We are a national postal operator and want parcels to reach the doorstep on footways and quiet streets without a van and driver.
This tender is for an autonomous delivery robot: a small electric four-wheeled vehicle that carries lockers.

1. Supply 100 robots a year.
2. Carry 50 kg of parcels in eight separately locked compartments: four for parcels of 240 x 250 mm and 250 mm high, four for 240 x 250 mm and 140 mm high. Their openings lie 400 to 1,250 mm above the ground, for wheelchair users.
3. Stay within 1,600 mm length, 900 mm width and 1,500 mm height, and 180 kg empty.
4. Reach 15 km/h on the level. Climb 1:12 ramps continuously and short 10 degree slopes, fully loaded. Turn round in one sweep between walls 4.2 m apart.
5. Keep all four wheels loaded when one stands 35 mm higher than its neighbour.
6. If power fails at 15 km/h, stop within 4 m on dry level ground, and hold on 10 degrees fully loaded. One person must then be able to free the robot and push it, with no more than 80 N at the control.
7. Work four hours at an average of 10 km/h. Our depots have 48 V, 10 A chargers.
8. Work from -10 to 45 °C in rain; parcels and electronics protected to IP44.
9. Find its way on mapped routes, sense obstacles all round, see traffic lights, and report over the mobile network.
10. Stop when either end touches something or a bystander demands it, to PL d of ISO 13849-1.
11. Battery and electrical units must be replaceable with the lockers in place.
12. Bearings, seals and tyres must be catalogue sizes.
13. The maker is a special-vehicle builder with machining, printing, welding, sheet metal and coating, and suppliers for castings, mouldings, formed plastics, gears, springs, glass, rubber and electronics.

---

**Weight and hills first**

1. **Load cases.** I budget 140 kg empty, but the groups add up to more: rear axle 31, front axle 28, dampers 3, everything they carry 97, so 159 kg. I size for 209 kg loaded.
   - 1:12 ramp: 209 x 9.81 x 0.083 x 0.175 m = 30 N m at the axle, plus about 7 for rolling: 37 N m.
   - 10 degrees: 62 + 7 = 69 N m.
   - I estimate the loaded centre of mass at 546 mm above the road.

**Eight doors within reach**

2. **Two columns and two rows on each side.** Eight doors on one side in two rows need four columns. Four parcel widths of 240 and five posts of 50 make 1,210 mm; with 600 mm for sensors, screen and bumpers that is 1,810, over the limit. Four rows on one side need 780 mm of parcels and 120 of rails; above a sill at 652 mm they end at 1,552, over the limit. Using both sides gives a box 810 long and 606 wide. Openings are 269 wide, and 278 or 156 high, between 652 and 1,126 mm above the road.

3. **Doors.** Each swings 100 degrees on one stainless hinge. A 12 V solenoid latch catches a striker inside the seal. Its hook's pivot is set off from the line of pull, so that pulling the door draws the hook in. Only one 2 A latch fires at a time. A keyed strip on each side uncovers the hand releases.

**Drive**

4. **One geared motor and a differential.** Two gearless hub motors would each have to give 35 N m on the 10 degree slope, and would add a third driver to the stop chain. One 1,000 W, 3,000 rpm motor through 73:21 and 64:17 (13.09:1) gives about 40 N m rated and 80 peak, at 229 rpm or 15.1 km/h.
   - At peak the final gear's teeth carry 80 / 0.0663 = 1,210 N. Over 18 mm of width at module 2 that is about 110 MPa at the root, modest for case-hardened 16MnCr5.
   - With twice the static wheel load and a 500 N side force, each 6204 wheel bearing sees about 1.5 kN, against some 6.5 kN static capacity.

5. **Brakes at the front too.** A motor brake alone loses its hold if one rear wheel slips, because the differential lets it spin. So each front wheel has a spring-applied 40 N m brake, and the motor one of 1.5 N m. Together: 80 + 1.5 x 13.09 = 100 N m. A lever behind the tail flap lifts all three by Bowden cables when power is gone.

**Steering and uneven ground**

6. **Steer like a car.** Skid steering on the spot must drag the tyres sideways: 0.8 x 2,050 N x 0.29 m = 476 N m, or about 140 N m of wheel torque on each side. That is far beyond this drive. Instead a servo with a 50:1 reducer turns both knuckles through tie rods. It gives 14 N m rated and 42 peak; I estimate 12 at standstill. It stands on the front axle, so bumps do not steer.

7. **A front beam that rolls.** Both axles swing on welded links, which hold them parallel to the body; with that alone, one wheel would lift on uneven ground. The front beam therefore rolls 4 degrees each way on a 30 mm pin: 590 x tan 4° = 41 mm between the wheels. The price is that the rear axle carries all the body's roll. At 0.28 g sideways that is about 313 N m, or 280 N m of twist through the gear case (links 220 long, 250 apart). Six M8 screws per axle flange, at about 15 kN each, grip 540 N m by friction; two dowels back them up.

8. **Springs.** Four coils of 6 mm wire, 40 mean diameter and six turns give 34 N/mm each. The wheels travel 35 mm.

**Power, senses and stopping**

9. **Battery low, electronics above it.** The 48 V, 30 Ah pack hangs between the axles. Controllers and computer stand in a gasketed box under the locker, cooled by two filtered fans.

10. **Sensors.** The lidar's window starts 3 mm above the roof, so its level beams pass over the locker; the two antennas and their fins hide small sectors behind. Eight ultrasonic probes and a ground sensor look for what lies close. Cameras look ahead, one of them at traffic lights.

11. **Stop chain.** A PL d safety relay watches the stop button and both rubber bumper edges. It cuts the contactor, the torque of both drivers and the feed of all brakes.

12. **Leads.** Leads to the axles hang in loops. The front brakes' leads come down the kingpin axes, so steering only twists them. Each plastic cover has its own plug; the console's screen and router antenna have leads of their own.

**Making a hundred a year**

- Frame, axles and bumpers: sawn tube and laser-cut steel, welded and powder coated. The seats of wheel bearings, kingpins and roll pin are finished after welding.
- Locker: 6063 tube and 5052 sheet, welded; doors are shallow bent pans.
- Body, hood and console: ABS, vacuum formed over single-sided tools. Injection tools of this size would not pay. Forming asks for drafted walls and rounded edges.
- Gear case: milled from 6061 plate, with dowel holes reamed through one half into the other.
- Gears: hobbed and case-hardened, bores ground.
- Small shaped blocks and the camera hood: printed.
- Bought: motor, servo, brakes, differential, dampers, wheels, latches, hinges, battery, sensors and controllers.

**Assembly and service**

1. Weld and coat the frame; build both axles on the bench.
2. Hang the axles; shims take up 1 mm of play at each side of the bushes.
3. Fit battery, electronics box, harness and bumpers.
4. Build the locker from its open top, close the roof and bolt it to the deck.
5. Fit sensor mast, covers, sides and wheels.

For service the battery leaves downward in its cradle, with the robot on a lift. With a side panel off, the boxed units are unscrewed from below and pass out through hatches; breaker and fuses are behind the tail flap.

**Check against the brief**

- Volume: processes suit 100 a year; not costed.
- Compartments: sizes met, 269 x 278 and 269 x 156 mm openings, about 285 deep. Full separation missed at four corners: the centre walls and upper dividers end 2 mm under the roof, with slits of under 7 mm at the dividers' ends, but at both ends of each centre wall a three-cornered gap, 18 mm wide and 30 high, stays open between top rail and roof. Small packets could slip through it, and a bent wire could reach the latches' hand releases. The centre walls must reach out over the top rails. A gap of 25 mm under the roof would let flat parcels pass between the upper four. The floor is rated 300 N and each of two shelves 200 N, so 50 kg must be spread.
- Reach: met, 652 to 1,126 mm.
- Size: met, 1,410 x 804 x 1,351 mm over bumpers and antennas.
- Mass: met by the sum of 159 kg, though 19 over my budget; to be weighed.
- Speed: 15.1 km/h at the motor's rated 3,000 rpm, under 1 % above the target; to be tested, as squashed or worn tyres could use that up. Whether the motor may then run faster is to be settled with its maker. The scanner may hold it lower: its range must cover the 3.2 m stop and 15 / 3.6 x 0.1 = 0.42 m for each 0.1 s of reaction, still to be checked.
- Ramps: met on torque on 10 degrees, 69 of 80 N m, for short runs only. Not shown on 1:12, 37 of 40 N m: with 3 to spare and 7 guessed for rolling, the motor's rating at 45 °C is to be confirmed and a continuous climb there tested.
- Turning: met, about 3.6 m at full lock.
- Uneven ground: met, 41 mm.
- Stopping: 100 / 0.175 = 570 N gives 3.2 m, plus the brakes' reaction time; to be tested.
- Holding: met on torque, 80 N m at the front alone against 62. Facing uphill, the front tyres alone would need a grip of about 0.55, so wet slopes are to be tested.
- Hand release: about 65 N estimated; to be tested. The lever stays past centre, so on 10 degrees the freed robot pulls with 62 / 0.175 = 354 N, too much for one person to hold; the lever must brake again when let go.
- Four hours: 1,440 Wh at an estimated 350 W is 4.1 h, with almost no reserve; to be tested. Cold and aged cells hold less, so a larger battery is needed.
- Charging: met, three hours at 10 A.
- IP44 and temperature: missed for the four cameras behind the front window, inertial unit, light bars, tail lamps, router and receiver, which stand unsealed under covers open toward the body's underside and need sealed housings, and for the locker floor's 6 mm drains, which need fine mesh; the rest is to be tested. 150 W warms the box's air by about 14 K, so units see some 59 °C on the hottest day; their ratings for that are to be confirmed.
- Navigation and network: hardware fitted; to be tested. Sensing all round isn't shown: the lidar can't see low things beside or behind the robot, so the side and rear probes' reach is to be worked out.
- Stop on touch: only at bumper height, about 225 mm above the road; missed for an overhang that meets the nose, tail, hood or screen first. All four covers need rubber edges too, on the same relay inputs; their places round lamps, flap, cameras and screen are to be worked out.
- Stop to PL d: the relay is rated for it; the whole chain's level is to be calculated, and the chain tested. The only stop button is at the rear; a second is needed in front.
- Service access: met for the battery and boxed units: the largest is 240 long and 68 high, its hatch 282 x 76 mm. The lock board, 130 x 90 mm, is unscrewed from inside a lower compartment and comes out edgewise through the 52 mm slot behind a keyed strip.
- Catalogue sizes: met for ball bearings (6004, 6005, 6202, 6204, 51103), 20 x 30 x 7 seals, 3.00-8 tyres and the kingpins' flanged bronze bushes, 16 x 22 x 20. Each kingpin is 17 mm thick in its thrust bearing and steps down to 16 below it, as bushes for 17 would have to be turned to size.

One trade-off remains. The bumper edge is 62 mm deep and cannot absorb a 3.2 m stop, so the sensors must slow the robot near people. That can't rest on the navigation sensors: a PL d outdoor laser scanner in front must stop the robot before contact, with speed held to what its range allows, and reverse must be held to a crawl that the edge can absorb, both to be worked out for a 10 degree descent and watched to PL d. The battery has only 1,440 / 4 - 350 = 10 W to spare for it.

Not yet in the model that follows:
- scanner, both speed limits and edges on the covers, which hold up its release;
- centre walls that reach out over the top rails, which hold it up too;
- larger battery, sealed housings, drain mesh, second stop button and self-braking lever, all needed before release.

design.py (build123d, millimetres) builds the pieces and their assembly, and ends with product, the parts list, where each made piece names the folder of its shop programs. Its other words: bodies: what moves as one, the first standing still; joins: how the copies of a body hold; joints: a tree, each at 0 in the pose drawn; stops: copies that meet at the end of a range; loops: pins that close a linkage; couples: gears, screws, belts and cables; rolls: how it runs on the floor; springs: their two ends; cables: drawn only; order: each copy with the way it comes from, and how far; show: about six seconds of the product at work; along: threaded on before the wire is fixed; bends: pressed aside as the other moves; carries: the load of its use; yearly: how many are made in a year; spec: the ratings, loads, sizes and flows of such a product; drives: what moves each axis; tools: tool points with their payload; unit: two parts of one bought reducer or screw; tolerances: datums, sizes and fits that matter, by piece. Part 1 of 6:

FILE: design.py
"""Parcel locker robot: a steered four-wheel base under eight compartments. It drives toward -x."""
import functools
import math

from build123d import *


# Wheels; z of their pieces counts outward from the tyre's middle
AXLE_X, AXLE_Z, WHEEL_Y = 290, 175, 295
TYRE_R, TYRE_W, TREAD_GROOVES = 175, 84, 20
BEAD_R, RIM_LIP_R, RIM_HALF = 101.5, 113, 32  # 8 inch rim
STUD_CIRCLE, HUB_BACK, HUB_FACE, HUB_IN, HUB_OUT, HUB_PILOT, HUB_D = 100, 5, 15, -27, 23, 56, 124  # 4 x 100 wheel pattern
DISC_R, DISC_FLAT_R, DISC_SLOPE_R, DISC_T, DISC_SCREW_R, DISC_TOP = 111, 32, 480, 1, 78, 45
JOURNAL_D, NUT_SEAT, WASHER_T, SHAFT_END, STUD_HOLE, STUD_L = 20, 22.5, 5, 43.5, 11, 35
WHEEL_BRAKE_D, WHEEL_BRAKE_L, BRAKE_PLATE_T, BRAKE_PITCH, BRAKE_LEAD_R, HUB_FLATS, HUB_FLAT_L = 150, 28, 8, (55, 12), 61, 50, 19
BRAKE_DISC_D, BRAKE_CABLE_AT, BOWDEN_SOCKET, BOWDEN_SOCKET_L, HUB_HOLE_D, HUB_HOLE_CIRCLE = 130, (22, 64), 10, 12, 24, 88
RUN_FIT, SLIP_FIT, PRESS_FIT, SPIGOT_FIT, BEARING_FIT, WELD_FIT, LEAD_IN, RIVET_NUT_D = 0.04, 0.02, 0.025, 0.04, 0.01, 0.2, 0.5, 6

# Red body
SHELL, EDGE_R, DRAFT, SEAM = 3, 8, 2, 0.5
BODY_Y, BODY_TOP, TAIL_TOP, BODY_FOOT = 318, 635, 682, 172
CORNER_X, CORNER_R, PEAK_X = 425, 145, 540
ARCH_R, FLARE, FLARE_R, FLARE_RUN, HIP_Z = 208, 23, 243, 35, 385
HIP = FLARE - 0.2
ROLL_R, ROLL_TRIM, TAIL_Y, NOSE_Y = 16, 4, 250, 296
FENDER = [(-508, 158), (-548, 170), (-572, 222), (-572, 277), (-510, 352), (-455, 402), (-437, BODY_TOP)]
SIDE_LINE = [*((x, z, 20) for x, z in FENDER[1:-1]), (*FENDER[-1], 16), (CORNER_X - 8, BODY_TOP, 30), (PEAK_X, TAIL_TOP, 30)]
STRIPE, STRIPE_DEPTH = [(-396, 596, 4.5), (-396, 562, 4.5), (-268, 562, 4.5), (-250, 583, 4.5), (384, 583, 4.5), (384, 596, 4.5)], 0.8
SIDE_SCREWS, SIDE_HOLE = (-369, -115, 86, 288), 5.5  # wide holes let the plastic grow along its steel rail
NOSE_BACK, NOSE_FOOT, NOSE_TOP, NOSE_CROWN, NOSE_CREASE = -440, 205, 420, 32, 277
BONNET = [(-650, 262), (-597, 311), (-556, 347), (-500, 376), (-458, 392), (-430, 432)]
LAMP_AT, LAMP_WAY, LAMP_D = (-543, -236, 323), (-1, -0.3, 0.4), 64
LAMP_THREAD, LAMP_BARREL, LAMP_BALL, LAMP_BALL_Z, LAMP_DIP = 40, 26, 34, -7, 2  # behind the swept lens, the beam points ahead and dips
PROBE_Z, SIDE_PROBE_X, CORNER_PROBE_ANGLE, FRONT_PROBE_Y = 506, -2, 36, 152
TAIL_PROBE_Y, SOCKET_Y, SOCKET_Z = 120, 70, 602
FLAP, FLAP_Z, FLAP_RIM, FLAP_PIN, FLAP_OPEN = (180, 100), 520, 10, (-56, 7), 90  # cut-out of the locking flap over breaker, fuses and brake lever
PANEL_THREAD, PANEL_HOLE, KEY_NOTCH = 22, 22.5, 3.2  # IEC 60947-5-1 cut-out, 22.3 when painted
LAMP_HOLE = LAMP_THREAD + 0.5

# Locker
BOX_X, BOX_L, BOX_W, DECK_Z, EAVE_Z, ROOF_Z, ROOF_INSET = -7, 810, 606, 610, 1166, 1219, 32
BOX_FRONT, BOX_REAR, BOX_Y = BOX_X - BOX_L / 2, BOX_X + BOX_L / 2, BOX_W / 2
BAR, BAR_DEEP, POST, BAR_R, SHEET, FLOOR = 40, 20, 50, 1, 1.5, 2
SILL_Z, MID_RAIL_Z, UPRIGHT_X, UPRIGHT_W, STRIP_SILL_H = DECK_Z + FLOOR, 950, 56, 60, 30
CHANNEL_X, INSIDE_Y, WALL_SHOULDER, WALL_TOP, SHELF_Z = UPRIGHT_X + UPRIGHT_W / 2, BOX_Y - BAR_DEEP, 1192, ROOF_Z - SHEET - 2, MID_RAIL_Z + BAR / 2
BAY_L, LIP, DROP_IN = BOX_L / 2 - CHANNEL_X, 22, 0.5  # shelves, dividers and roof are this much short at each end
DOOR_W, DOOR_DEEP, DOOR_HEIGHTS, DOOR_LEVELS = 314, 8.5, (301, 179), (789.5, 1050.5)
HINGE_X, HINGE_Y, HINGE_H, HINGE_LEAF, KNUCKLE_R, DOOR_OPEN = 369.5, 310, 58, 35, 4.5, 100
DOOR_FACE, FRAME_FACE = -2, HINGE_Y - BOX_Y  # from the hinge's axis, inward
LEAF_SCREWS, LEAF_PEGS, STRAP_PEGS, STUD_HOLES = ([(x, -z), (x, z)] for x, z in ((-12, 14), (-26, 21), (30, 16), (45, 15)))
PEG_D, KEY_ACCESS, NECK_BACK, STRAP_BACK, STRAP_W, STRAP_END, HINGE_PAD_T = 5, 9.5, 5, 9.5, 46, 53, 3
STRIP_W, STRIP_L, STRIP_HINGE_Z, KEY_AT, PULL_AT, CAM_T = 70, 464, 671, 443, 402, 2
BRACE, BRACE_T, KEY_LOCK_D, KEY_LOCK_FLATS = (23, 276), 4, 18, 16
STRIKER_AT, STRIKER_D, LATCH_SCREW, LATCH_PITCH = 300.5, 10, 90, 20  # the striker and its hole lie inside the door's seal
STIFFENER, STIFFENER_T, STIFFENER_AT, STIFFENER_LENGTHS, STIFFENER_BEVEL, DRAIN_D = (30, 20), 2, BRACE[1] + SEAM, (266, 144), 30, 6
HOOK_PIVOT, HOOK_LIFT = (52, 2), 16  # the pivot lies under the line of the catch, so that a pull on the door draws the hook in
GASKET, GASKET_W, GASKET_EDGE = 7.8, 8, 3  # the lip is 9 high when free, and drawn bent, as it sits in the 7.5 gap behind the door
RIVET_HOLE, SHELF_RIVET_Y, DIVIDER_RIVETS, ROOF_SCREW_Y, ROOF_SCREW_Z = 4.4, 200, ((660, 900), (1010, 1140)), (-150, 0, 150), 1204
FIN_BASE, FIN_TOP, FIN_TIP = [(301, 303), (398, 303), (398, 198), (246, 198)], 1297, 28
ANTENNA_X, ANTENNA_Y, ANTENNA_D, ANTENNA_PLUG, LEAD_X, LEAD_Z = 374, 323, 158, (30, 0, -6), 372, 1192
FIN_GROMMET_Z, ANTENNA_LEAD, DRIP_LOOP = 1195, 3.5, 360
FIN_SCREWS, FIN_SCREW_Y, FIN_DRAIN = (335, 380), 260, (350, EAVE_Z + 4)

# Hood and console
COVER = 3.2  # wall of both
HOOD_FOOT, HOOD_TUCK, FACE_X, BROW_Z, BROW_R = 425, 55, -568, 1020, 50
PROW = [(-466, 301, 60), (-580, 168, 500), (-678, 0, 130)]
COVER_SCREW_X, COVER_SCREW_LEVELS, HOOD_SCREW_Y = 17, (706, 848, 990, 1132), (-204, -68, 68, 204)
LIDAR_X, LIDAR_Z, LIDAR_D, LIDAR_H, LIDAR_HOLE, LIDAR_PINS = -546, 1203, 109, 81, 114, 44
EYES, EYE_D, LENSES, LENS_D = [(-50, 815), (50, 815)], 50, [(-50, 902), (0, 887), (50, 902)], 26
VISOR_CAMERA_Z, DOWN_SENSOR_X = 948, -483
LIGHT_BAR_AT, LIGHT_BAR_Z, LIGHT_BAR_L, LIGHT_BAR_W = 48, 780, 470, 26
MAST_X, MAST_Y, MAST_FOOT, MAST_TOP, MAST_SCREWS, IMU_Z = -510, 85, 740, 1196, (780, 1150), 1070
CONSOLE_X, CONSOLE_R, CONSOLE_FOOT, NOTCH_X, VISOR_Z, NOTCH_Z = 555, 131, 625, 446, 1156, 752
SCREEN_TOP, SCREEN_LEAN, POD_Z, POD_Y, POD_TAPER = 490, 19, 804, 290, 12
TAIL_LAMP = [(493, 1044), (508, 1049), (573, 850), (478, 803), (471, 817), (553, 858)]
TAIL_LEDS = [(508, 1024), (522, 981), (536, 938), (550, 895), (535, 840), (497, 821)]
POD_RIB, POD_RIB_W, POD_RIB_H, POD_RIB_GAP = (-12, 112), 22, 3, 3  # along the lower leg of each tail lamp
SCREEN_Z, SCREEN_W, SCREEN_H, STOP_AT, SPEAKER_Y, SPEAKER_Z = 975, 380, 250, (224, 90), 110, 708
RADIO_Y, RADIO_Z, MAST_T, LIDAR_SHELF_T, LENS_T = 110, 1010, 2, 4, 2

# Frame
TUBE_W, TUBE_H, TUBE_WALL, LIGHT_WALL, TUBE_R, CRUSH_D = 30, 40, 2, 1.5, 3, 14
SHIM = 1  # axles, bumpers and battery cradle go on with this much play a side; shims of 0.5 to 2, chosen to suit, fill it before the bolts go in
RAIL_Y, RAIL_Z, RAIL_FRONT, RAIL_REAR, BATTERY_TUBE_X = 125, 420, -410, 548, 94
RAIL_TOP, DECK_MID, DECK_RAIL_Y = RAIL_Z + TUBE_H / 2, DECK_Z - TUBE_H / 2, BODY_Y - SHELL - TUBE_W / 2
DECK_TUBES, DECK_BOLT_Y, PLATE = (BOX_X - 368, BOX_X, BOX_X + 368), 200, 4
BATTERY, BATTERY_FLOOR, BATTERY_FEET, BATTERY_BOLT_Y = (200, 168, 200), 124, (70, 60), 70
CRADLE_BAND, CRADLE_TOP, CRADLE_STRUT, CRADLE_EDGE, HANGER_LEG = 185, 396, 20, 14, 32
TRAY_X, TRAY_Y, TRAY_T, TRAY_SCREWS, SPLASH_SCREWS = 345, 312, 2, (-322, 290), (420, 530)
TRAY_FRONT, TRAY_REAR, TRAY_TOP, TRAY_INSIDE, TRAY_WALL, TRAY_RIM = BOX_X - TRAY_X, BOX_X + TRAY_X, RAIL_TOP + TRAY_T, 266, 115, 18
HATCH, HATCH_LAP, HATCH_X, HATCH_Z, LID_SCREW_X, FOAM_T, FOAM_GAP = (310, 104), 14, 165, 57.5, (-300, -100, 100, 300), 1.5, 1
FAN_Y, FAN_Z, FAN_BORE, FAN_PITCH, CLEAT, CLEAT_L, CLEAT_X, HANGER_POST_FOOT = 205, 497, 76, 71.5, 20, 60, 90, 212
ENTRY_SLOT, ENTRY_Z, POWER_Z, ENTRY_PITCH, CABLE_HOLE_D, ENTRY_CIRCLE, LEAD_HOLE, BRAKE_LEAD_AT = (190, 14), 531, 505, 14, 40, 20, 12, (-335, 155)
CABLE_HOLES = {"battery": (BOX_X, 84), "steering": (-300, 195), "drive": (295, 195)}
LEVER_AT, LEVER_BASE, LEVER_FEET, LEVER_PIVOT, LEVER_L, LEVER_THROW, FERRULE_PITCH, FERRULE_L = (488, -68), (60, 34), (24, 11), (12, 33), 100, 80, 10, 14

# Bumpers
BUMPER_Z, BUMPER_W, BUMPER_FRONT, BUMPER_REAR, SAFETY_EDGE = 225, 680, -608, 598, (62, 34)
EDGE_RIBS, EDGE_RIB_D, EDGE_CAP = (5, 11, 17), 2, 6
BUMPER_BOLTS, ARM_T, EDGE_SCREWS, LEDGE_X = ((-360, -320), (465, 505)), 5, (-280, -100, 100, 280), (-568, 571)
LEDGE_Z, LEDGE_T, LEDGE_W, BONNET_LEDGE = BUMPER_Z + TUBE_W / 2, 3, 30, (-455, 370)
STAY_X, STAY_Y, STAY_Z, END_CLEAT_L, BOND_LINE = 530, 280, 235, 50, 0.1  # a stay from each bumper arm holds the lower end of a side

# Suspension and steering
PIVOT_X, LINK_T, AXLE_TUBE, AXLE_WALL, BUMP, DROOP, AXLE_ROLL = 70, 8, 40, 3, 6.5, 2.5, 4
LINK_BRACE_AT, LINK_BRACE_D, CROSS_TUBE_AT, CROSS_TUBE_H, BOX_TUBE_R = (65, 12), 30, 57, 60, 4.5
ROLL_PIN_D, ROLL_BUSH_D, ROLL_BUSH_L, ROLL_HOUSING_D, ROLL_HOUSING, ROLL_NIPPLE_AT = 30, 34, 16, 44, (32, 108), 87  # from the beam's middle forward
DAMPER_X, DAMPER_FOOT, DAMPER_HEAD, SPRING_SEAT, SPRING_L, COLLAR_THREAD, COLLAR_H, EAR_BUSH = 270, 225, 385, 42, 90, 32, 10, (12, 14)
KINGPIN_Y, KINGPIN_D, BUSH_LIP, BLOCK, BLOCK_H, THRUST_H, END_PLAY = 238, 17, 2, 40, 58, 9, 0.4
BUSH_BORE, BUSH_D, BUSH_L, KINGPIN_LIP = 16, 22, 20, 3  # the kingpins' bushes
YOKE_T, YOKE_W, YOKE_BACK, YOKE_BEND, YOKE_TIP, YOKE_FACING, YOKE_SEAT, SPINDLE_PILOT = 8, 50, 45, 12, 22, 1, 17, 10
YOKE_TOP, YOKE_FOOT = BLOCK_H / 2 + KINGPIN_LIP + THRUST_H, -BLOCK_H / 2 - KINGPIN_LIP - END_PLAY
STEER_X, STEER_RANGE, STEER_CIRCLE, PITMAN_BALL, ARM_BALL, LINKAGE_Z = -232, 30, 52, (70, 14), (80, 10), 146
STEER_PLATE_T, PITMAN_T, PITMAN_HUB_D, PITMAN_HUB_L, STEER_ARM_T, BALL_W, ROD_END_NECK = 6, 12, 28, 26, 8, 12, 27
TIE_RUN = (STEER_X + PITMAN_BALL[0] + AXLE_X - ARM_BALL[0], KINGPIN_Y - ARM_BALL[1] - PITMAN_BALL[1])
TIE_L = math.hypot(*TIE_RUN)
TIE_ROD_L = round(TIE_L - 2 * ROD_END_NECK)

# Transaxle; z of its pieces counts from the case's joint face toward the motor
TRAIN_ANGLE, HELIX, BACKLASH = 15, 15, 0.12  # the train lies flat enough for both wheels to dip in the oil
FIRST_MODULE, MOTOR_TEETH, COUNTER_TEETH, FIRST_PLANE = 1.25, 21, 73, 19
FINAL_MODULE, PINION_TEETH, FINAL_TEETH, FINAL_PLANE = 2, 17, 64, -7
MOTOR_PINION_W, COUNTER_GEAR_W, PINION_W, FINAL_GEAR_W = 16, 14, 22, 18
COUNTER_U = FINAL_MODULE * (PINION_TEETH + FINAL_TEETH) / 2 / math.cos(math.radians(HELIX))
MOTOR_U = COUNTER_U + FIRST_MODULE * (MOTOR_TEETH + COUNTER_TEETH) / 2 / math.cos(math.radians(HELIX))
RATIO = COUNTER_TEETH / MOTOR_TEETH * FINAL_TEETH / PINION_TEETH
CASE_H, CASE_ROOM, CASE_R, ROOM_R, CASE_SPIGOT = 50, 34, (84, 58), (71, 40), 36
CASE_SCREWS = [(-28, -72), (-76, 14), (-33, 70), (66, 64), (66, -64), (145, 49), (145, -49), (194, 0)]
CASE_DOWELS, BREATHER_AT, LEVEL_R, DRAIN_R = [(-59, -50), (108, 57)], (105, -33), 100, 64
FLANGE_D, FLANGE_CIRCLE, FLANGE_T, FLANGE_DOWEL, DRIVER_HOLE = 98, 80, 10, 8, 10
CUP_CIRCLE, CUP_D, CUP_BACK, RETAINER_T = 58, 68, -55, 3
CARRIER_D, TRUNNION_D, GEAR_CIRCLE, GEAR_SEAT, MOTOR_SHAFT, SHAFT_TIP, FLAT_END, FLAT = 66, 25, 84, 18, 12, 6, 30, 7
MOTOR_PILOT, MOTOR_PITCH, MOTOR_L, BRAKE_L = 73, 69.6, 140, 32  # NEMA 34 face
PINION_WASHER_T, BRAKE_ENTRY_Z, BRAKE_ENTRY_R = 1.5, MOTOR_L + 22, 54
HUB_KEY, GEAR_KEY, PINION_KEY = (6, 32, 3.5), (6, 12, 3.5), (4, 12, 2.5)  # DIN 6885: width, length, depth in the shaft

# Electrics: length, width, height, and place on the tray
COMPUTER, DRIVE_CONTROLLER, STEERING_DRIVER = (240, 170, 60), (170, 100, 50), (120, 75, 35)
CONVERTER, CONTACTOR, BREAKER, FUSE_BOX, RADIO = (130, 75, 35), (64, 46, 60), (76, 50, 45), (100, 60, 36), (130, 100, 30)
SAFETY_RELAY, RESISTOR, COVER_PLUG, PHONE_ANTENNA = (150, 90, 40), (60, 30, 16), (56, 26, 20), (110, 24, 6)
TRAY_UNITS = [(COMPUTER, -185, -150), (DRIVE_CONTROLLER, 215, 0), (STEERING_DRIVER, -205, 215), (CONVERTER, -72, 215), (CONVERTER, 230, -195),
              (CONTACTOR, 205, 215), (SAFETY_RELAY, 80, -175), (RESISTOR, 205, 160)]
TAIL_UNITS, VEHICLE_BOARD_AT, VESA = [(BREAKER, 475, -15), (FUSE_BOX, 465, 52)], (85, 200), 100  # breaker and fuses stand on the splash plate, behind the tail's flap
# The leads that each entry of the electronics box seals, and their diameters
ENTRY_LEADS = {
    "front": {"headlamps": 4, "front probes": 4, "light bars": 4, "left camera": 4.5, "inertial unit": 4.5, "middle camera": 4.5, "stereo camera": 4.5, "visor camera": 4.5, "lidar": 6,
              "right camera": 4.5, "front edge": 3.5},
    "rear": {"left probes": 4, "locker": 5, "router": 5, "screen": 6, "receiver": 5, "speaker": 3, "tail lamps": 4, "stop": 4, "release": 4, "rear probes": 4, "key": 4, "charge": 5, "right probes": 4},
    "power": {"lever": 4, "plus": 7, "brakes": 5, "converter 2": 5, "drive minus": 7, "minus": 7, "converter 1": 5, "steering minus": 7, "drivers": 7},
    "battery": {"key": 4, "charge": 5, "plus": 7, "minus": 7},
    "steering": {"steering motor": 6, "steering encoder": 5},
    "drive": {"drive encoder": 5, "motor brake": 5, "drive motor": 9, "rear edge": 3.5}}
BOARD_T, BOARD_R, BOARD_RIM, SPACER = 1.6, 3, 5, 10
VEHICLE_BOARD, LOCK_BOARD, LOCK_BOARD_AT, LOCKER_LEAD = (130, 110), (130, 90), (-140, 880), (40, -60)
VEHICLE_PLUGS = {"computer": (-57, -30), "front probes": (-57, -6), "headlamps": (-57, 18), "light bars": (-57, 36),
                 "supply": (56, -34), "tail lamps": (57, -16), "rear probes": (57, 2), "safety relay": (57, 26),
                 "fans": (-30, -47), "left probes": (0, -47), "locker": (30, -47), "steering": (-30, 47), "right probes": (0, 47), "drive": (30, 47)}
LOCK_PLUGS = {"bus": (-57, 0), **{k + 1: (x, y) for k, (y, x) in enumerate((y, x) for y in (-37, 37) for x in (39, -13, 13, -39))}}

SIDES = (-1, 1)
X, Y, Z = Vector(1, 0, 0), Vector(0, 1, 0), Vector(0, 0, 1)
ON_BASE = (Align.CENTER, Align.CENTER, Align.MIN)


def tan(degrees):
    return math.tan(math.radians(degrees))


def polar(radius, degrees):
    return radius * math.cos(math.radians(degrees)), radius * math.sin(math.radians(degrees))


def ring(diameter, count, start=0):
    return [polar(diameter / 2, start + 360 * k / count) for k in range(count)]


def grid(x, y):
    return [(i * x, j * y) for i in SIDES for j in SIDES]


def at(point, way=Z, x_dir=None):
    """A place whose z points along way."""
    return Location(Plane(origin=point, x_dir=x_dir, z_dir=way))


def rounded(points, inset=0):
    """A polygon of (x, y) and (x, y, corner radius), with its outline moved inward by inset."""
    with BuildSketch(mode=Mode.PRIVATE) as outline:
        corners = [p[:2] for p in points]
        clockwise = sum((b[0] - a[0]) * (b[1] + a[1]) for a, b in zip(corners, corners[1:] + corners[:1])) > 0
        Polygon(*(corners[::-1] if clockwise else corners), align=None)
        for x, y, *radius in points:
            if any(radius):
                fillet(outline.vertices().sort_by_distance((x, y, 0))[0], radius[0])
        if inset:
            offset(amount=-inset, kind=Kind.INTERSECTION)
    return outline.sketch


def belted(*circles):
    """The outline that a belt takes round circles (x, y, radius), given counter-clockwise."""
    runs = []
    for (ax, ay, ar), (bx, by, br) in zip(circles, circles[1:] + circles[:1]):
        angle = math.degrees(math.atan2(by - ay, bx - ax) - math.acos((ar - br) / math.hypot(bx - ax, by - ay)))
        runs.append((Vector(ax, ay) + polar(ar, angle), Vector(bx, by) + polar(br, angle)))
    with BuildSketch(mode=Mode.PRIVATE) as outline:
        with BuildLine():
            for (start, end), following in zip(runs, runs[1:] + runs[:1]):
                Line(start, end)
                TangentArc(end, following[0], tangent=end - start)
        make_face()
    return outline.sketch


def pad(sketch, start, end, plane=Plane.XY, mode=Mode.ADD):
    """Extrudes a sketch between two heights over a plane."""
    with BuildSketch(plane.offset(start), mode=Mode.PRIVATE) as section:
        add(sketch)
    extrude(section.sketch, amount=end - start, dir=plane.z_dir, mode=mode)


def rod(diameter, start, end, points=((0, 0),), plane=Plane.XY, mode=Mode.ADD):
    """Cylinders between two heights over a plane."""
    with Locations(*(Location(plane) * Pos(x, y, min(start, end)) for x, y in points)):
        Cylinder(diameter / 2, abs(end - start), align=ON_BASE, mode=mode)


def bore(diameter, start, end, points=((0, 0),), plane=Plane.XY):
    rod(diameter, start, end, points, plane, Mode.SUBTRACT)


def blind_hole(diameter, depth, places):
    """Drilled holes with their points; each place looks out of its hole."""
    point = diameter / 2 / tan(59)
    with Locations(*places):
        add(turned([(0, 1), (diameter / 2, 1), (diameter / 2, -depth), (0, -depth - point)]), mode=Mode.SUBTRACT)


def lead_in(diameter, places):
    """Chamfers the mouths of bores; each place looks out of its bore."""
    with Locations(*places):
        add(turned([(0, 0), (diameter / 2 + LEAD_IN, 0), (diameter / 2 - LEAD_IN, -2 * LEAD_IN), (0, -2 * LEAD_IN)]), mode=Mode.SUBTRACT)


def block(xs, ys, zs, mode=Mode.ADD):
    with Locations((sum(xs) / 2, sum(ys) / 2, sum(zs) / 2)):
        Box(*(abs(b - a) for a, b in (xs, ys, zs)), mode=mode)


def flange(start, end, outward, up, thickness, length, angle=90, radius=None):
    """Bends a flange toward up from the plate's edge that runs from start to end on its up side; length is the straight part."""
    start, end, outward, up = Vector(start), Vector(end), Vector(outward), Vector(up)
    edge = Face(Wire.make_polygon([start, end, end - up * thickness, start - up * thickness]))
    axis = Axis(start + up * (radius or thickness), outward.cross(up))
    revolve(edge, axis, angle)
    extrude(edge.rotate(axis, angle), amount=length, dir=outward.rotate(Axis((0, 0, 0), axis.direction), angle))


def turned(profile):
    """A round piece from its (radius, z) outline."""
    with BuildPart() as piece:
        with BuildSketch(Plane.XZ):
            add(rounded(profile))
        revolve(axis=Axis.Z)
    return piece.part


def tube(axis, width, height, start, end, radius=TUBE_R, wall=TUBE_WALL):
    """Rectangular tube along X, Y or Z; its width lies along the next axis."""
    plane = {"X": Plane.YZ, "Y": Plane.ZX, "Z": Plane.XY}[axis]
    with BuildPart() as piece:
        with BuildSketch(plane.offset(start)):
            RectangleRounded(width, height, radius)
            add(panel(wall - width / 2, width / 2 - wall, wall - height / 2, height / 2 - wall, max(radius - wall, 0)), mode=Mode.SUBTRACT)
        extrude(amount=end - start)
    return piece.part


def plate(outline, thickness, *holes):
    """A flat piece on z = 0; each set of holes is (diameter, points)."""
    with BuildPart() as piece:
        pad(outline, 0, thickness)
        for diameter, points in holes:
            bore(diameter, 0, thickness, points)
    return piece.part


def panel(x0, x1, y0, y1, radius=2):
    return rounded([(x, y, radius) for x, y in ((x0, y0), (x1, y0), (x1, y1), (x0, y1))])


def slot(length, width, middle=(0, 0), angle=0):
    with BuildSketch(mode=Mode.PRIVATE) as outline:
        with Locations(middle):
            SlotOverall(length, width, rotation=angle)
    return outline.sketch


def creases(part, angle=20):
    """The edges at which two faces meet at more than this angle."""
    found = {}
    for face in part.faces():
        for edge in face.edges():
            found.setdefault(edge, []).append(face.normal_at(edge @ 0.5))
    return ShapeList(edge for edge, normals in found.items() if len(normals) == 2 and normals[0].get_angle(normals[1]) > angle)


def mirrored(part):
    with BuildPart() as piece:
        add(part)
        mirror(about=Plane.XZ, mode=Mode.REPLACE)
    return piece.part


# ---------------------------------------------------------------- red body

SIDE_BASE = Plane((0, -BODY_Y, 0), x_dir=X, z_dir=-Y)
TAIL_X = CORNER_X + CORNER_R
SIDE_PROBES = [at((SIDE_PROBE_X, -BODY_Y, PROBE_Z), -Y),
               at(Vector(CORNER_X, CORNER_R - BODY_Y, PROBE_Z) + polar(CORNER_R, CORNER_PROBE_ANGLE - 90), polar(1, CORNER_PROBE_ANGLE - 90))]
TAIL_HOLES = [(s * y, z) for y, z in ((TAIL_PROBE_Y, PROBE_Z), (SOCKET_Y, SOCKET_Z)) for s in SIDES] + [(0, SOCKET_Z)]
ARM_SLOT_Y, ARM_SLOT_W = RAIL_Y + (TUBE_W + ARM_T) / 2 + SHIM, 10
LAMPS = [at((LAMP_AT[0], -s * LAMP_AT[1], LAMP_AT[2]), (LAMP_WAY[0], -s * LAMP_WAY[1], LAMP_WAY[2])) for s in SIDES]


@functools.cache
def body_form(inset=0):
    """The left half of the red body as a solid; with inset, its inside."""
    with BuildPart() as slab:
        pad(rounded([(-520, inset), (-520, -BODY_Y), (TAIL_X, -BODY_Y, CORNER_R), (TAIL_X, inset)], inset), 120, 720)
        pad(rounded([(FENDER[-2][0] - 23, 100), *SIDE_LINE[-3:], (620, TAIL_TOP), (620, 100)], inset - ROLL_TRIM), 0, 400, Plane.XZ, Mode.INTERSECT)
        fillet([e for e in creases(slab.part) if e.center().Y < -1 and e.center().Z > 130 and e.bounding_box().size.Y < 300], ROLL_R - inset)
    with BuildPart() as flare:
        with BuildSketch(Plane((0, -BODY_Y, 0), x_dir=X, z_dir=-Z)):
            toe = FLARE_R + FLARE_RUN
            add(rounded([(-inset, -80), (-inset, FLARE), (FLARE_R, FLARE, 40), (toe, 1.5, 45), (toe + 30, -2), (toe + 50, -80)], inset))
        revolve(axis=Axis.Y)
    with BuildPart() as front_fender:
        add(Pos(-AXLE_X, 0, AXLE_Z) * Rot(0, 90, 0) * flare.part)
        with BuildSketch(Plane.XZ.offset(NOSE_Y + 5 - 65)):
            add(rounded([(-515, 98), *((x, z, 60) for x, z in FENDER[2:-2]), FENDER[-2], (-350, 560), (100, 560), (100, 98)], inset * math.sqrt(2) - 65))
        extrude(amount=110, taper=45, mode=Mode.INTERSECT)
    with BuildPart() as rear_fender:
        add(Pos(AXLE_X, 0, AXLE_Z) * Rot(0, 90, 0) * flare.part)
        split(bisect_by=Plane.YZ.offset(CORNER_X + 2), keep=Keep.BOTTOM)
    with BuildPart() as hip:
        with BuildSketch(Plane((CORNER_X, -BODY_Y, HIP_Z), x_dir=Z, z_dir=X)) as section:
            foot = 120 - HIP_Z - inset
            add(rounded([(foot, -60), (foot, HIP), (0, HIP, 50), (FLARE_RUN + 30, -7), (FLARE_RUN + 30, -60)], inset))
        corner = Axis((CORNER_X, CORNER_R - BODY_Y, 0), Z)
        extrude(amount=-50)
        revolve(section.sketch.face(), corner, 90)
        extrude(section.sketch.face().rotate(corner, 90), BODY_Y - CORNER_R, dir=Y)
    with BuildPart() as body:
        for feature in (slab, front_fender, rear_fender, hip):
            add(feature.part)
    return body.part


def side_outline():
    with BuildSketch(mode=Mode.PRIVATE) as outline:
        add(rounded([FENDER[0], *SIDE_LINE, (600, TAIL_TOP), (600, BODY_FOOT), (-AXLE_X, BODY_FOOT), (-AXLE_X, FENDER[0][1])]))
        with Locations((-AXLE_X, AXLE_Z), (AXLE_X, AXLE_Z)):
            Circle(ARCH_R, mode=Mode.SUBTRACT)
    return outline.sketch


@functools.cache
def make_left_side():
    with BuildPart() as side:
        pad(side_outline(), TAIL_Y + SEAM, 350, Plane.XZ)
        add(body_form(), mode=Mode.INTERSECT)
        add(body_form(SHELL), mode=Mode.SUBTRACT)
        pad(rounded(STRIPE), -STRIPE_DEPTH, 1, SIDE_BASE, Mode.SUBTRACT)
        bore(SIDE_HOLE, -5, 1, [(x, DECK_MID) for x in SIDE_SCREWS], SIDE_BASE)
        for probe in SIDE_PROBES:
            bore(PANEL_HOLE, -6, 1, plane=Plane(probe))
    return side.part


def make_right_side():
    return mirrored(make_left_side())


def arm_slots():
    """Slots for the bumper arms, open downward, as seen along x."""
    return [slot(200, ARM_SLOT_W, (s * ARM_SLOT_Y, LEDGE_Z + SHELL - 100), 90) for s in SIDES]


def flap_opening():
    """As seen along x."""
    return panel(-FLAP[0] / 2, FLAP[0] / 2, FLAP_Z - FLAP[1] / 2, FLAP_Z + FLAP[1] / 2, 6)


def make_tail():
    with BuildPart() as tail:
        block((PEAK_X, 600), (-TAIL_Y, 0), (BODY_FOOT, TAIL_TOP))
        add(body_form(), mode=Mode.INTERSECT)
        add(body_form(SHELL), mode=Mode.SUBTRACT)
        mirror(about=Plane.XZ)
        bore(PANEL_HOLE, 550, 600, TAIL_HOLES, Plane.YZ)
        bore(KEY_NOTCH, 550, 600, [(k * SOCKET_Y, SOCKET_Z + PANEL_HOLE / 2) for k in (-1, 0, 1)], Plane.YZ)
        for opening in [*arm_slots(), flap_opening()]:
            pad(opening, 550, 600, Plane.YZ, Mode.SUBTRACT)
    return tail.part


def ease(t):
    t = min(max(t, 0), 1)
    return t * t * (3 - 2 * t)


def soft_max(a, b, blend):
    return max(a, b) + max(blend - abs(a - b), 0) ** 2 / (4 * blend)


def along(line, z, blend=10):
    """x of a side-view line at height z, with its corners blended."""
    slopes = [(b[0] - a[0]) / (b[1] - a[1]) for a, b in zip(line, line[1:])]
    return line[0][0] + slopes[0] * (z - line[0][1]) + sum((q - p) * soft_max(z - c[1], 0, blend) for p, q, c in zip(slopes, slopes[1:], line[1:]))


def nose_point(y, z):
    """The nose's outside: a crowned chin, a pocket for each lamp, and a bonnet whose edge dips between them in a smile."""
    across = abs(y) / NOSE_Y
    chin = along(FENDER[1:4], z) - NOSE_CROWN * (1 - across ** 2)
    ledge = chin + 2.6 * (z - NOSE_CREASE)
    pocket = LAMP_AT[0] + LAMP_WAY[2] * (z - LAMP_AT[2]) - LAMP_WAY[1] * (soft_max(y, -y, 160) + LAMP_AT[1])
    x = soft_max(soft_max(chin, -soft_max(-ledge, -pocket, 12), 16), along(BONNET, z, 14), 10)
    return Vector(x + (along(FENDER[1:-1], z, 8) - x) * ease((abs(y) - NOSE_Y + 26) / 34), y, z)


@functools.cache
def nose_form(inset=0):
    """The nose's surface, lofted through upright sections."""
    def point(y, z):
        inward = (nose_point(y + 3, z) - nose_point(y - 3, z)).cross(nose_point(y, z + 1) - nose_point(y, z - 1)).normalized()
        return nose_point(y, z) + inward * inset
    heights = range(NOSE_FOOT - 17, NOSE_TOP + 9, 4)
    sections = [Wire([Edge.make_spline([point(y, z) for z in heights], parameters=list(heights))]) for y in range(-312, 313, 12)]
    return Shell.make_loft(sections).face()


def make_nose():
    with BuildPart() as nose:
        block((NOSE_BACK - 200, NOSE_BACK), (2 - NOSE_Y, NOSE_Y - 2), (NOSE_FOOT, NOSE_TOP))
        split(bisect_by=nose_form(), keep=Keep.BOTTOM)
        split(bisect_by=nose_form(SHELL), keep=Keep.TOP)
        for lamp in LAMPS:
            bore(LAMP_HOLE, -8, 4, plane=Plane(lamp))
        for opening in arm_slots():
            pad(opening, -620, -550, Plane.YZ, Mode.SUBTRACT)
    return nose.part


NOSE_CLEAT_SCREWS, BONNET_CLEAT_SCREWS = ([(x + way * 7, s * CLEAT_X / 2) for s in SIDES] for x, way in ((LEDGE_X[0], -1), (BONNET_LEDGE[0], 1)))


def shaped_cleat(xs, level, screws):
    """A block that follows the inside of the nose."""
    with BuildPart() as cleat:
        block(xs, (-CLEAT_L, CLEAT_L), (level, level + CLEAT))
        split(bisect_by=nose_form(SHELL + BOND_LINE), keep=Keep.BOTTOM)
        bore(3.4, level, level + CLEAT, screws)
    return cleat.part


def make_nose_cleat():
    return shaped_cleat((-620, LEDGE_X[0] + 2), LEDGE_Z, NOSE_CLEAT_SCREWS)


def make_bonnet_cleat():
    return shaped_cleat((BONNET_LEDGE[0] - LEDGE_W, NOSE_BACK), BONNET_LEDGE[1], BONNET_CLEAT_SCREWS)


@functools.cache
def end_cleat(x, reach):
    """A block that follows the inside of the left side, over a stay."""
    with BuildPart() as cleat:
        block((x - END_CLEAT_L / 2, x + END_CLEAT_L / 2), (-reach, CLEAT / 2 - STAY_Y), (STAY_Z, STAY_Z + CLEAT))
        add(body_form(SHELL + BOND_LINE), mode=Mode.INTERSECT)
        bore(3.4, STAY_Z, STAY_Z + CLEAT, [(x, -STAY_Y)])
    return cleat.part


def make_left_fender_cleat():
    return end_cleat(-STAY_X, BODY_Y + FLARE)


def make_right_fender_cleat():
    return mirrored(make_left_fender_cleat())


def make_corner_cleat():
    return end_cleat(STAY_X, BODY_Y - SHELL)


def make_cleat():
    return plate(panel(-CLEAT_L / 2, CLEAT_L / 2, -CLEAT / 2, CLEAT / 2, 0), CLEAT, (3.4, [(0, 0)]))


# ---------------------------------------------------------------- hood and console

CHAMFER_LEAN = math.degrees(math.atan2(ROOF_INSET, ROOF_Z - EAVE_Z))
FACE = Plane.YZ.offset(FACE_X)
FACE_HOLES = [(EYE_D, EYES), (LENS_D, LENSES), (PANEL_HOLE, [(s * FRONT_PROBE_Y, PROBE_Z) for s in SIDES]), (10, [(0, VISOR_CAMERA_Z)])]
CHEEK = (Vector(PROW[1][:2]) - PROW[0][:2]).normalized()
LIGHT_BARS = [at((PROW[0][0] + CHEEK.X * LIGHT_BAR_AT, s * (PROW[0][1] + CHEEK.Y * LIGHT_BAR_AT), LIGHT_BAR_Z), (CHEEK.Y, -s * CHEEK.X, 0), Z) for s in SIDES]
DOWN_SENSOR = at((DOWN_SENSOR_X, 0, HOOD_FOOT + (BOX_FRONT - DOWN_SENSOR_X - 40) * tan(DRAFT)), (-tan(DRAFT), 0, -1), Y)
SCREEN = at((SCREEN_TOP + (VISOR_Z - SCREEN_Z) * tan(SCREEN_LEAN), 0, SCREEN_Z), (1, 0, tan(SCREEN_LEAN)), Y)
SCREEN_SCREWS = grid(SCREEN_W / 2 - 7, SCREEN_H / 2 - 30)
SPEAKER_HOLES = [(SPEAKER_Y + y, SPEAKER_Z + z) for y, z in [(0, 0), *ring(22, 6)]]
STOP_BUTTON = SCREEN * Pos(*STOP_AT)
HOOD_SCREWS = [at((BOX_FRONT - COVER_SCREW_X, y, ROOF_Z - COVER_SCREW_X * tan(DRAFT)), (-tan(DRAFT), 0, 1)) for y in HOOD_SCREW_Y]


def cover_screws(end):
    """Where the screws bear on the sides of the hood (end -1) or the console (end 1)."""
    return [at((BOX_X + end * (BOX_L / 2 + COVER_SCREW_X), s * (BOX_Y - COVER_SCREW_X * tan(DRAFT)), z), (end * tan(DRAFT), s, 0)) for s in SIDES for z in COVER_SCREW_LEVELS]


def pod_side(side, x, z):
    """A place on the console pod's side."""
    return at((x, side * (POD_Y - (x - BOX_REAR) * tan(POD_TAPER)), z), (tan(POD_TAPER), side, 0), (1, -side * tan(POD_TAPER), 0))


def tower(plan, foot, inset):
    """An end cover's upright body, with the chamfer that runs round the roof."""
    eave = EAVE_Z - inset * tan(CHAMFER_LEAN / 2)
    with BuildPart() as body:
        with BuildSketch(Plane.XY.offset(eave)) as section:
            add(rounded([*plan, *((x, -y, *r) for x, y, *r in plan[::-1] if y)], inset))
        extrude(amount=foot - eave)
        extrude(section.sketch, amount=62, taper=CHAMFER_LEAN)
    return body.part


@functools.cache
def hood_form(inset=0):
    """The hood as a solid that runs on 40 past its rim; with inset, its inside."""
    back, slope = BOX_FRONT + 40, tan(DRAFT)
    corner = (PROW[0][0], BOX_Y + (PROW[0][0] - BOX_FRONT) * slope, PROW[0][2])
    corner = (corner[0] + (corner[1] - PROW[0][1]) * CHEEK.X / CHEEK.Y, *corner[1:])
    with BuildPart() as hood:
        add(tower([(back + 50, BOX_Y + 90 * slope), corner, *PROW[1:]], HOOD_FOOT + HOOD_TUCK + inset * tan(10), inset))
        extrude(hood.faces().sort_by(Axis.Z)[0], amount=64, taper=20)
        profile = [(back, ROOF_Z + 40 * slope), (-700, ROOF_Z - (700 + BOX_FRONT) * slope), (-700, BROW_Z + 7), (FACE_X, BROW_Z, BROW_R),
                   (FACE_X, HOOD_FOOT + (BOX_FRONT - FACE_X - 40) * slope, 30), (back, HOOD_FOOT - 80 * slope)]
        pad(rounded(profile, inset), -400, 400, Plane.XZ, Mode.INTERSECT)
        fillet([e for e in creases(hood.part, 25) if e.center().X < back - 10 and abs(e.center().Z - EAVE_Z) > 3], EDGE_R - inset)
    return hood.part


def light_slots():
    return [slot(LIGHT_BAR_L - 20, 10, (bar.position.Y - math.copysign(1, bar.position.Y), LIGHT_BAR_Z), 90) for bar in LIGHT_BARS]


def make_hood():
    with BuildPart() as hood:
        add(hood_form())
        add(hood_form(COVER), mode=Mode.SUBTRACT)
        split(bisect_by=Plane.YZ.offset(BOX_FRONT - SEAM), keep=Keep.BOTTOM)
        for diameter, points in FACE_HOLES:
            bore(diameter, -1, COVER + 1, points, FACE)
        for opening in light_slots():
            pad(opening, -530, -470, Plane.YZ, Mode.SUBTRACT)
        bore(LIDAR_HOLE, LIDAR_Z, ROOF_Z, [(LIDAR_X, 0)])
        bore(PANEL_HOLE, -5, 1, plane=Plane(DOWN_SENSOR))
        for screw in cover_screws(-1) + HOOD_SCREWS:
            bore(5, -5, 1, plane=Plane(screw))
    return hood.part


def pod_rib(side, inset):
    """The bevelled ledge under a tail lamp; its faces slope gently enough to leave the tool."""
    (x0, z0), (x1, z1) = TAIL_LAMP[3], TAIL_LAMP[2]
    plane = Plane(pod_side(side, x0, z0))
    plane = Plane(plane.origin, pod_side(side, x1, z1).position - plane.origin, plane.z_dir)
    middle = side * (POD_RIB_GAP + POD_RIB_W / 2)
    with BuildPart() as rib:
        for height, flank, (start, end) in ((-POD_RIB_H, POD_RIB_W - 1, (POD_RIB[0] - 16, POD_RIB[1] + 8)), (POD_RIB_H, 1, (POD_RIB[0] + 16, POD_RIB[1] - 8))):
            with BuildSketch(plane.offset(height - inset)):
                add(panel(start, end, middle - flank, middle + flank, 0))
        loft(ruled=True)
    return rib.part


@functools.cache
def console_form(inset=0):
    """The console as a solid that runs on 40 past its rim; with inset, its inside."""
    back, slope = BOX_REAR - 40, tan(DRAFT)
    with BuildPart() as shell:
        add(tower([(back - 50, BOX_Y + 90 * slope), (CONSOLE_X, BOX_Y - (CONSOLE_X - BOX_REAR) * slope, CONSOLE_R)], CONSOLE_FOOT - 30, inset))
        fillet([e for e in creases(shell.part, 25) if e.center().X > back and abs(e.center().Z - EAVE_Z) < 3], EDGE_R - inset)
        profile = [(back, ROOF_Z + 40 * slope), (600, ROOF_Z - (600 - BOX_REAR) * slope), (600, VISOR_Z + 4), (NOTCH_X, VISOR_Z - 14, 30),
                   (NOTCH_X, NOTCH_Z + 14, 30), (600, NOTCH_Z - 6), (600, 570), (back, 570)]
        pad(rounded(profile, inset), -400, 400, Plane.XZ, Mode.INTERSECT)
        fillet([e for e in creases(shell.part, 25) if e.center().X > back + 10 and e.center().Z > CONSOLE_FOOT and abs(e.center().Z - EAVE_Z) > 3], EDGE_R - inset)
    with BuildPart() as pod:
        lean, taper = tan(SCREEN_LEAN), tan(POD_TAPER)
        neck = [(420, VISOR_Z + 6), (SCREEN_TOP + 14, VISOR_Z + 6), (SCREEN_TOP + 24 * lean, VISOR_Z - 24, 20)]  # blunt creases over and under the pod
        foot = [(SCREEN_TOP + 14, POD_Z - 37, 6), (SCREEN_TOP + 14, NOTCH_Z - 16), (420, NOTCH_Z - 16)]
        profile = [*neck, (SCREEN_TOP + (VISOR_Z - POD_Z) * lean, POD_Z), *foot]
        pad(rounded(profile, inset), -400, 400, Plane.XZ)
        pad(rounded([(BOX_REAR + run, s * (POD_Y - run * taper)) for run, s in ((0, 1), (240, 1), (240, -1), (0, -1))], inset), 700, 1200, mode=Mode.INTERSECT)
        fillet([e for e in creases(pod.part) if e.center().X > 430 and NOTCH_Z - 10 < e.center().Z < VISOR_Z], 12 - inset)
    with BuildPart() as console:
        add(shell.part)
        add(pod.part)
        fillet([e for e in creases(console.part, 25) if e.center().X > NOTCH_X - 6 and NOTCH_Z - 10 < e.center().Z < VISOR_Z and abs(e.center().Y) < POD_Y - 5], 5 + inset)
        for side in SIDES:
            add(pod_rib(side, inset))
    return console.part


def screen_opening():
    """As seen along x."""
    half = (SCREEN_H / 2 - 14) * math.cos(math.radians(SCREEN_LEAN))
    return panel(14 - SCREEN_W / 2, SCREEN_W / 2 - 14, SCREEN_Z - half, SCREEN_Z + half, 6)


def make_console():
    with BuildPart() as console:
        add(console_form())
        add(console_form(COVER), mode=Mode.SUBTRACT)
        split(bisect_by=Plane.YZ.offset(BOX_REAR + SEAM))
        split(bisect_by=Plane.XY.offset(CONSOLE_FOOT))
        pad(screen_opening(), 480, 620, Plane.YZ, Mode.SUBTRACT)
        bore(4.5, -5, 1, SCREEN_SCREWS, Plane(SCREEN))
        bore(PANEL_HOLE, -5, 1, plane=Plane(STOP_BUTTON))
        bore(KEY_NOTCH, -5, 1, [(0, PANEL_HOLE / 2)], Plane(STOP_BUTTON))
        bore(5, CONSOLE_X - 5, CONSOLE_X + 1, SPEAKER_HOLES, Plane.YZ)
        for screw in cover_screws(1):
            bore(5, -5, 1, plane=Plane(screw))
        for side in SIDES:
            for x, z in TAIL_LEDS:
                bore(9, -5, 1, plane=Plane(pod_side(side, x, z)))
    return console.part


def make_light_bar_lens():
    return plate(panel(-LIGHT_BAR_L / 2, LIGHT_BAR_L / 2, -LIGHT_BAR_W / 2, LIGHT_BAR_W / 2, 3), LENS_T)


def make_sensor_window():
    return plate(panel(-90, 90, 780, 925, 8), LENS_T)


def tail_lamp_outline(inset=0):
    """The tail lamp's L as it lies on the pod's side, about its upper LED."""
    stretch = 1 / math.cos(math.radians(POD_TAPER))
    return rounded([((x - TAIL_LEDS[0][0]) * stretch, z - TAIL_LEDS[0][1], 2) for x, z in TAIL_LAMP], inset)


def make_tail_lamp_lens():
    return plate(tail_lamp_outline(), LENS_T)


def make_camera_visor():
    with BuildPart() as visor:
        pad(rounded([(-21, 0), (21, 0), (16, 26, 4), (-2, 26, 2), (-21, 6, 2)]), -28, 28, Plane.YZ)
        block((-25, 25), (-18, 12), (2, 30), Mode.SUBTRACT)
        bore(10, 0, 2)
    return visor.part


MAST_FLANGE_Y = MAST_Y + 18
WALL_FACE = BOX_FRONT - SHEET
CAMERA_SCREWS = [(y + 10 * s, z + 10 * s) for y, z in LENSES for s in SIDES] + [(s * 25, EYES[0][1]) for s in SIDES] + [(s * 18, IMU_Z) for s in SIDES]
MAST_LEADS = [*LENSES, (0, EYES[0][1]), (0, IMU_Z)]
SHELF_SCREWS = [(s * 35, LIDAR_Z - 36) for s in SIDES]


def make_sensor_mast():
    t = MAST_T
    web = WALL_FACE - MAST_X - 4 * t
    with BuildPart() as mast:
        block((MAST_X, MAST_X + t), (2 * t - MAST_Y, MAST_Y - 2 * t), (MAST_FOOT, MAST_TOP))
        for s in SIDES:
            flange((MAST_X + t, s * (MAST_Y - 2 * t), MAST_FOOT), (MAST_X + t, s * (MAST_Y - 2 * t), MAST_TOP), Y * s, X, t, web)
            flange((WALL_FACE - 2 * t, s * MAST_Y, MAST_FOOT), (WALL_FACE - 2 * t, s * MAST_Y, MAST_TOP), X, Y * s, t, 28)
        face = Plane.YZ.offset(MAST_X)
        bore(3.4, 0, t, CAMERA_SCREWS, face)
        bore(LEAD_HOLE, 0, t, MAST_LEADS, face)
        bore(6.4, 0, t, SHELF_SCREWS, face)
        bore(5.5, WALL_FACE - t, WALL_FACE, [(s * MAST_FLANGE_Y, z) for s in SIDES for z in MAST_SCREWS], Plane.YZ)
    return mast.part


def make_lidar_shelf():
    t, root = LIDAR_SHELF_T, MAST_X - LIDAR_X
    with BuildPart() as shelf:
        pad(rounded([(root - 10, -52), (root - 10, 52), (-30, 52, 10), (-48, 20, 10), (-48, -20, 10), (-30, -52, 10)]), -t, 0)
        flange((root - 10, -52, -t), (root - 10, 52, -t), X, -Z, t, 42, radius=6)
        bore(6.6, -t, 0)
        bore(4, -t, 0, [(0, LIDAR_PINS)])
        bore(5.5, root - t, root, [(y, z - LIDAR_Z) for y, z in SHELF_SCREWS], Plane.YZ)
    return shelf.part


# ---------------------------------------------------------------- locker; x counts from its middle

POST_X, BAR_Y = BOX_L / 2 - POST / 2, BOX_Y - BAR_DEEP / 2
SIDE_RAIL_L, MID_RAIL_L, STRIP_SILL_Z = BOX_L - 2 * POST, BAY_L - POST, SILL_Z + BAR + STRIP_SILL_H / 2
BAY_ENDS = (DROP_IN + 2 * SHEET, BAY_L - DROP_IN - 2 * SHEET)
STRIKER_HOLES = [(HINGE_X - STRIKER_AT - UPRIGHT_X - 1, z) for z in DOOR_LEVELS]
RIVETS = [(s * SHELF_RIVET_Y, SHELF_Z - 14) for s in SIDES] + [(14, z) for pair in DIVIDER_RIVETS for z in pair]
LATCH_HOLES = [(s * (HINGE_Y - LATCH_SCREW), z + k * LATCH_PITCH) for s in SIDES for z in DOOR_LEVELS for k in SIDES]


def board_holes(size):
    return grid(size[0] / 2 - BOARD_RIM, size[1] / 2 - BOARD_RIM)

def unit_feet(size):
    """The tapped holes under a bought electrical unit."""
    if size == COMPUTER:
        return grid(VESA / 2, VESA / 2)  # VESA 100
    return grid(size[0] / 2 - 32, size[1] / 2 - 12) if size[0] > 150 else [(s * (size[0] / 2 - 12), 0) for s in SIDES]


LOCK_BOARD_HOLES = [(LOCK_BOARD_AT[0] + y, LOCK_BOARD_AT[1] + z) for y, z in board_holes(LOCK_BOARD)]
WALL_LEADS = [(s * 235, LEAD_Z - 12) for s in SIDES]
RADIO_HOLES = [(s * RADIO_Y + y, RADIO_Z + z) for s in SIDES for y, z in unit_feet(RADIO)]


def leaf_screw_holes(points):
    """A hinge's screws lie inside the tube, and are reached through its inner wall."""
    bore(5.5, 0, BAR_DEEP, points, Plane.XZ)
    bore(KEY_ACCESS, -BAR_DEEP, 0, points, Plane.XZ)


def corner_post(hand):
    on_post = lambda points: [(hand * (HINGE_X - POST_X - x), level + z) for level in DOOR_LEVELS for x, z in points]
    with BuildPart() as post:
        add(tube("Z", POST, BAR_DEEP, SILL_Z, EAVE_Z, BAR_R))
        leaf_screw_holes(on_post(LEAF_SCREWS))
        bore(PEG_D, 0, BAR_DEEP, on_post(LEAF_PEGS), Plane.XZ)
    return post.part


def make_corner_post_a():
    return corner_post(-1)


def make_corner_post_b():
    return corner_post(1)


def make_top_rail():
    return tube("X", BAR_DEEP, BAR, -SIDE_RAIL_L / 2, SIDE_RAIL_L / 2, BAR_R)


def make_sill():
    with BuildPart() as sill:
        add(make_top_rail())
        bore(PEG_D, 0, BAR_DEEP, [(z, STRIP_HINGE_Z + x - SILL_Z - BAR / 2) for x, z in LEAF_PEGS], Plane.XZ)
    return sill.part


def make_strip_sill():
    with BuildPart() as sill:
        add(tube("X", BAR_DEEP, STRIP_SILL_H, UPRIGHT_W / 2 - UPRIGHT_X, UPRIGHT_X - UPRIGHT_W / 2, BAR_R))
        leaf_screw_holes([(z, STRIP_HINGE_Z + x - STRIP_SILL_Z) for x, z in LEAF_SCREWS])
    return sill.part


def make_mid_rail():
    return tube("X", BAR_DEEP, BAR, -MID_RAIL_L / 2, MID_RAIL_L / 2, BAR_R)


def make_upright():
    with BuildPart() as upright:
        add(tube("Z", UPRIGHT_W, BAR_DEEP, SILL_Z + BAR, EAVE_Z - BAR, BAR_R))
        bore(16, -BAR_DEEP, BAR_DEEP, STRIKER_HOLES, Plane.XZ)
        bore(DRAIN_D, -UPRIGHT_W, 0, [(0, SILL_Z + BAR + TUBE_WALL + DRAIN_D / 2)], Plane.YZ)  # drains through the strip sill to the floor's drains
    return upright.part


def make_locker_floor():
    nuts = [(x - BOX_X, s * DECK_BOLT_Y) for x in DECK_TUBES[::2] for s in SIDES]
    drains = grid(BAR - 15, INSIDE_Y - 11)  # behind the service strips, over the lid of the electronics box
    return plate(panel(-BOX_L / 2, BOX_L / 2, -BOX_Y, BOX_Y), FLOOR, (8.7, nuts), (LEAD_HOLE, [LOCKER_LEAD]), (DRAIN_D, drains))


def make_centre_wall():
    both_ways = lambda points: sorted({(s * y, z) for y, z in points for s in SIDES})
    half = [(INSIDE_Y, SILL_Z, 2), (INSIDE_Y, WALL_SHOULDER, 2), (INSIDE_Y - (WALL_TOP - WALL_SHOULDER) * tan(CHAMFER_LEAN), WALL_TOP, 2)]  # follows the roof's chamfer
    with BuildPart() as wall:
        add(plate(rounded([*half, *((-y, z, r) for y, z, r in half[::-1])]), SHEET, (RIVET_HOLE, both_ways(RIVETS)), (3.4, LOCK_BOARD_HOLES)))
        for hole in LATCH_HOLES:  # slots, to set each latch to its door
            pad(slot(7, 4.5, hole), 0, SHEET, mode=Mode.SUBTRACT)
    return wall.part


def end_wall(*holes):
    """Its inner face lies on x = 0, and its flanges point along +x into the cover."""
    edge, eave, top = BOX_Y - COVER - 2 * SHEET - 0.1, EAVE_Z - 8, ROOF_Z - 4.5
    gable = [(edge, SILL_Z), (edge, EAVE_Z), (edge + 2 - ROOF_INSET, top, 6)]
    with BuildPart() as wall:
        pad(rounded([*gable, *((-y, *rest) for y, *rest in gable[::-1])]), 0, SHEET, Plane.YZ)
        for s in SIDES:
            flange((SHEET, s * edge, CONSOLE_FOOT + 35), (SHEET, s * edge, eave), Y * s, X, SHEET, 24, 90 + DRAFT)
        for screw in cover_screws(1):
            bore(5.4, -6, 0, plane=Plane(Pos(-BOX_REAR, 0, 0) * screw))
        for diameter, points in ((RIVET_HOLE, RIVETS), (4.5, [(y, ROOF_SCREW_Z) for y in ROOF_SCREW_Y]), *holes):
            bore(diameter, 0, SHEET, points, Plane.YZ)
    return wall.part


def make_front_wall():
    edge, tab = ROOF_Z - COVER - 2 * SHEET - 0.1, HOOD_SCREW_Y[-1] + 20
    with BuildPart() as wall:
        add(end_wall((5, [(s * MAST_FLANGE_Y, z) for s in SIDES for z in MAST_SCREWS])))
        block((0, SHEET), (-tab, tab), (edge, ROOF_Z), Mode.SUBTRACT)
        for s in SIDES:
            pad(slot(12, 3, (s * (tab + 1.5), edge + 2), 90), 0, SHEET, Plane.YZ, Mode.SUBTRACT)
        flange((SHEET, -tab, edge), (SHEET, tab, edge), Z, X, SHEET, 24, 90 + DRAFT)
        for screw in HOOD_SCREWS:
            bore(5.4, -6, 0, plane=Plane(Rot(0, 0, 180) * Pos(-BOX_FRONT, 0, 0) * screw))
    return wall.part


def make_rear_wall():
    return end_wall((4.5, RADIO_HOLES), (LEAD_HOLE, WALL_LEADS))


def make_shelf():
    with BuildPart() as shelf:
        half, ends, under = INSIDE_Y - DROP_IN - 2 * SHEET, BAY_ENDS, SHELF_Z - SHEET
        block(ends, (-half, half), (under, SHELF_Z))
        for s, x in zip(SIDES, ends):
            flange((x, -half, under), (x, half, under), X * s, -Z, SHEET, LIP)
            flange((ends[0], s * half, under), (ends[1], s * half, under), Y * s, -Z, SHEET, LIP)
        bore(RIVET_HOLE, 0, BAY_L, RIVETS[:2], Plane.YZ)
    return shelf.part


def divider(foot, lip_top, top, rivets):
    with BuildPart() as wall:
        block(BAY_ENDS, (0, SHEET), (foot, top))
        for x, way in zip(BAY_ENDS, (-X, X)):
            flange((x, SHEET, foot), (x, SHEET, lip_top), way, Y, SHEET, LIP)
        bore(RIVET_HOLE, 0, BAY_L, [(RIVETS[-1][0], z) for z in rivets], Plane.YZ)
    return wall.part


def make_lower_divider():
    return divider(SILL_Z + SEAM, SHELF_Z - LIP - 6, SHELF_Z - 4, DIVIDER_RIVETS[0])


def make_upper_divider():
    with BuildPart() as wall:
        add(divider(SHELF_Z + SEAM, WALL_SHOULDER - 2, WALL_TOP, DIVIDER_RIVETS[1]))
        block((BAY_ENDS[1] - 3, BAY_L), (0, SHEET), (WALL_SHOULDER - 2, ROOF_Z), Mode.SUBTRACT)  # clears the roof's middle screw and its nut
    return wall.part


def make_roof():
    radius, turn, tab = 6, 90 - CHAMFER_LEAN, ROOF_SCREW_Y[-1] + 40
    setback = (radius + SHEET) * tan(turn / 2)
    edge, end, under = BOX_Y - ROOF_INSET - setback, BOX_L / 2 - DROP_IN - 2 * SHEET, ROOF_Z - SHEET
    with BuildPart() as roof:
        block((-BOX_L / 2, BOX_L / 2), (-edge, edge), (under, ROOF_Z))
        for s in SIDES:
            block((s * end, s * BOX_L / 2), (-tab, tab), (under, ROOF_Z), Mode.SUBTRACT)
            for k in SIDES:
                pad(slot(12, 3, (s * BOX_L / 2, k * (tab + 1.5))), under, ROOF_Z, mode=Mode.SUBTRACT)
            flange((s * end, -tab, under), (s * end, tab, under), X * s, -Z, SHEET, LIP - 1)
            flange((-BOX_L / 2, s * edge, under), (BOX_L / 2, s * edge, under), Y * s, -Z, SHEET, math.hypot(ROOF_INSET, ROOF_Z - EAVE_Z) - setback - 1, turn, radius)
            bore(LEAD_HOLE, -5, 1, plane=Plane(Pos(-BOX_X, 0, 0) * lead_hole(s)))
        bore(5.4, -BOX_L / 2, BOX_L / 2, [(y, ROOF_SCREW_Z) for y in ROOF_SCREW_Y], Plane.YZ)
        bore(4.5, under, ROOF_Z, [(x - BOX_X, s * FIN_SCREW_Y) for x in FIN_SCREWS for s in SIDES])
    return roof.part


def lead_hole(side):
    """Where an antenna's lead passes the roof's chamfer."""
    return at((LEAD_X, side * (BOX_Y - (LEAD_Z - EAVE_Z) * tan(CHAMFER_LEAN)), LEAD_Z), (0, side, tan(CHAMFER_LEAN)))
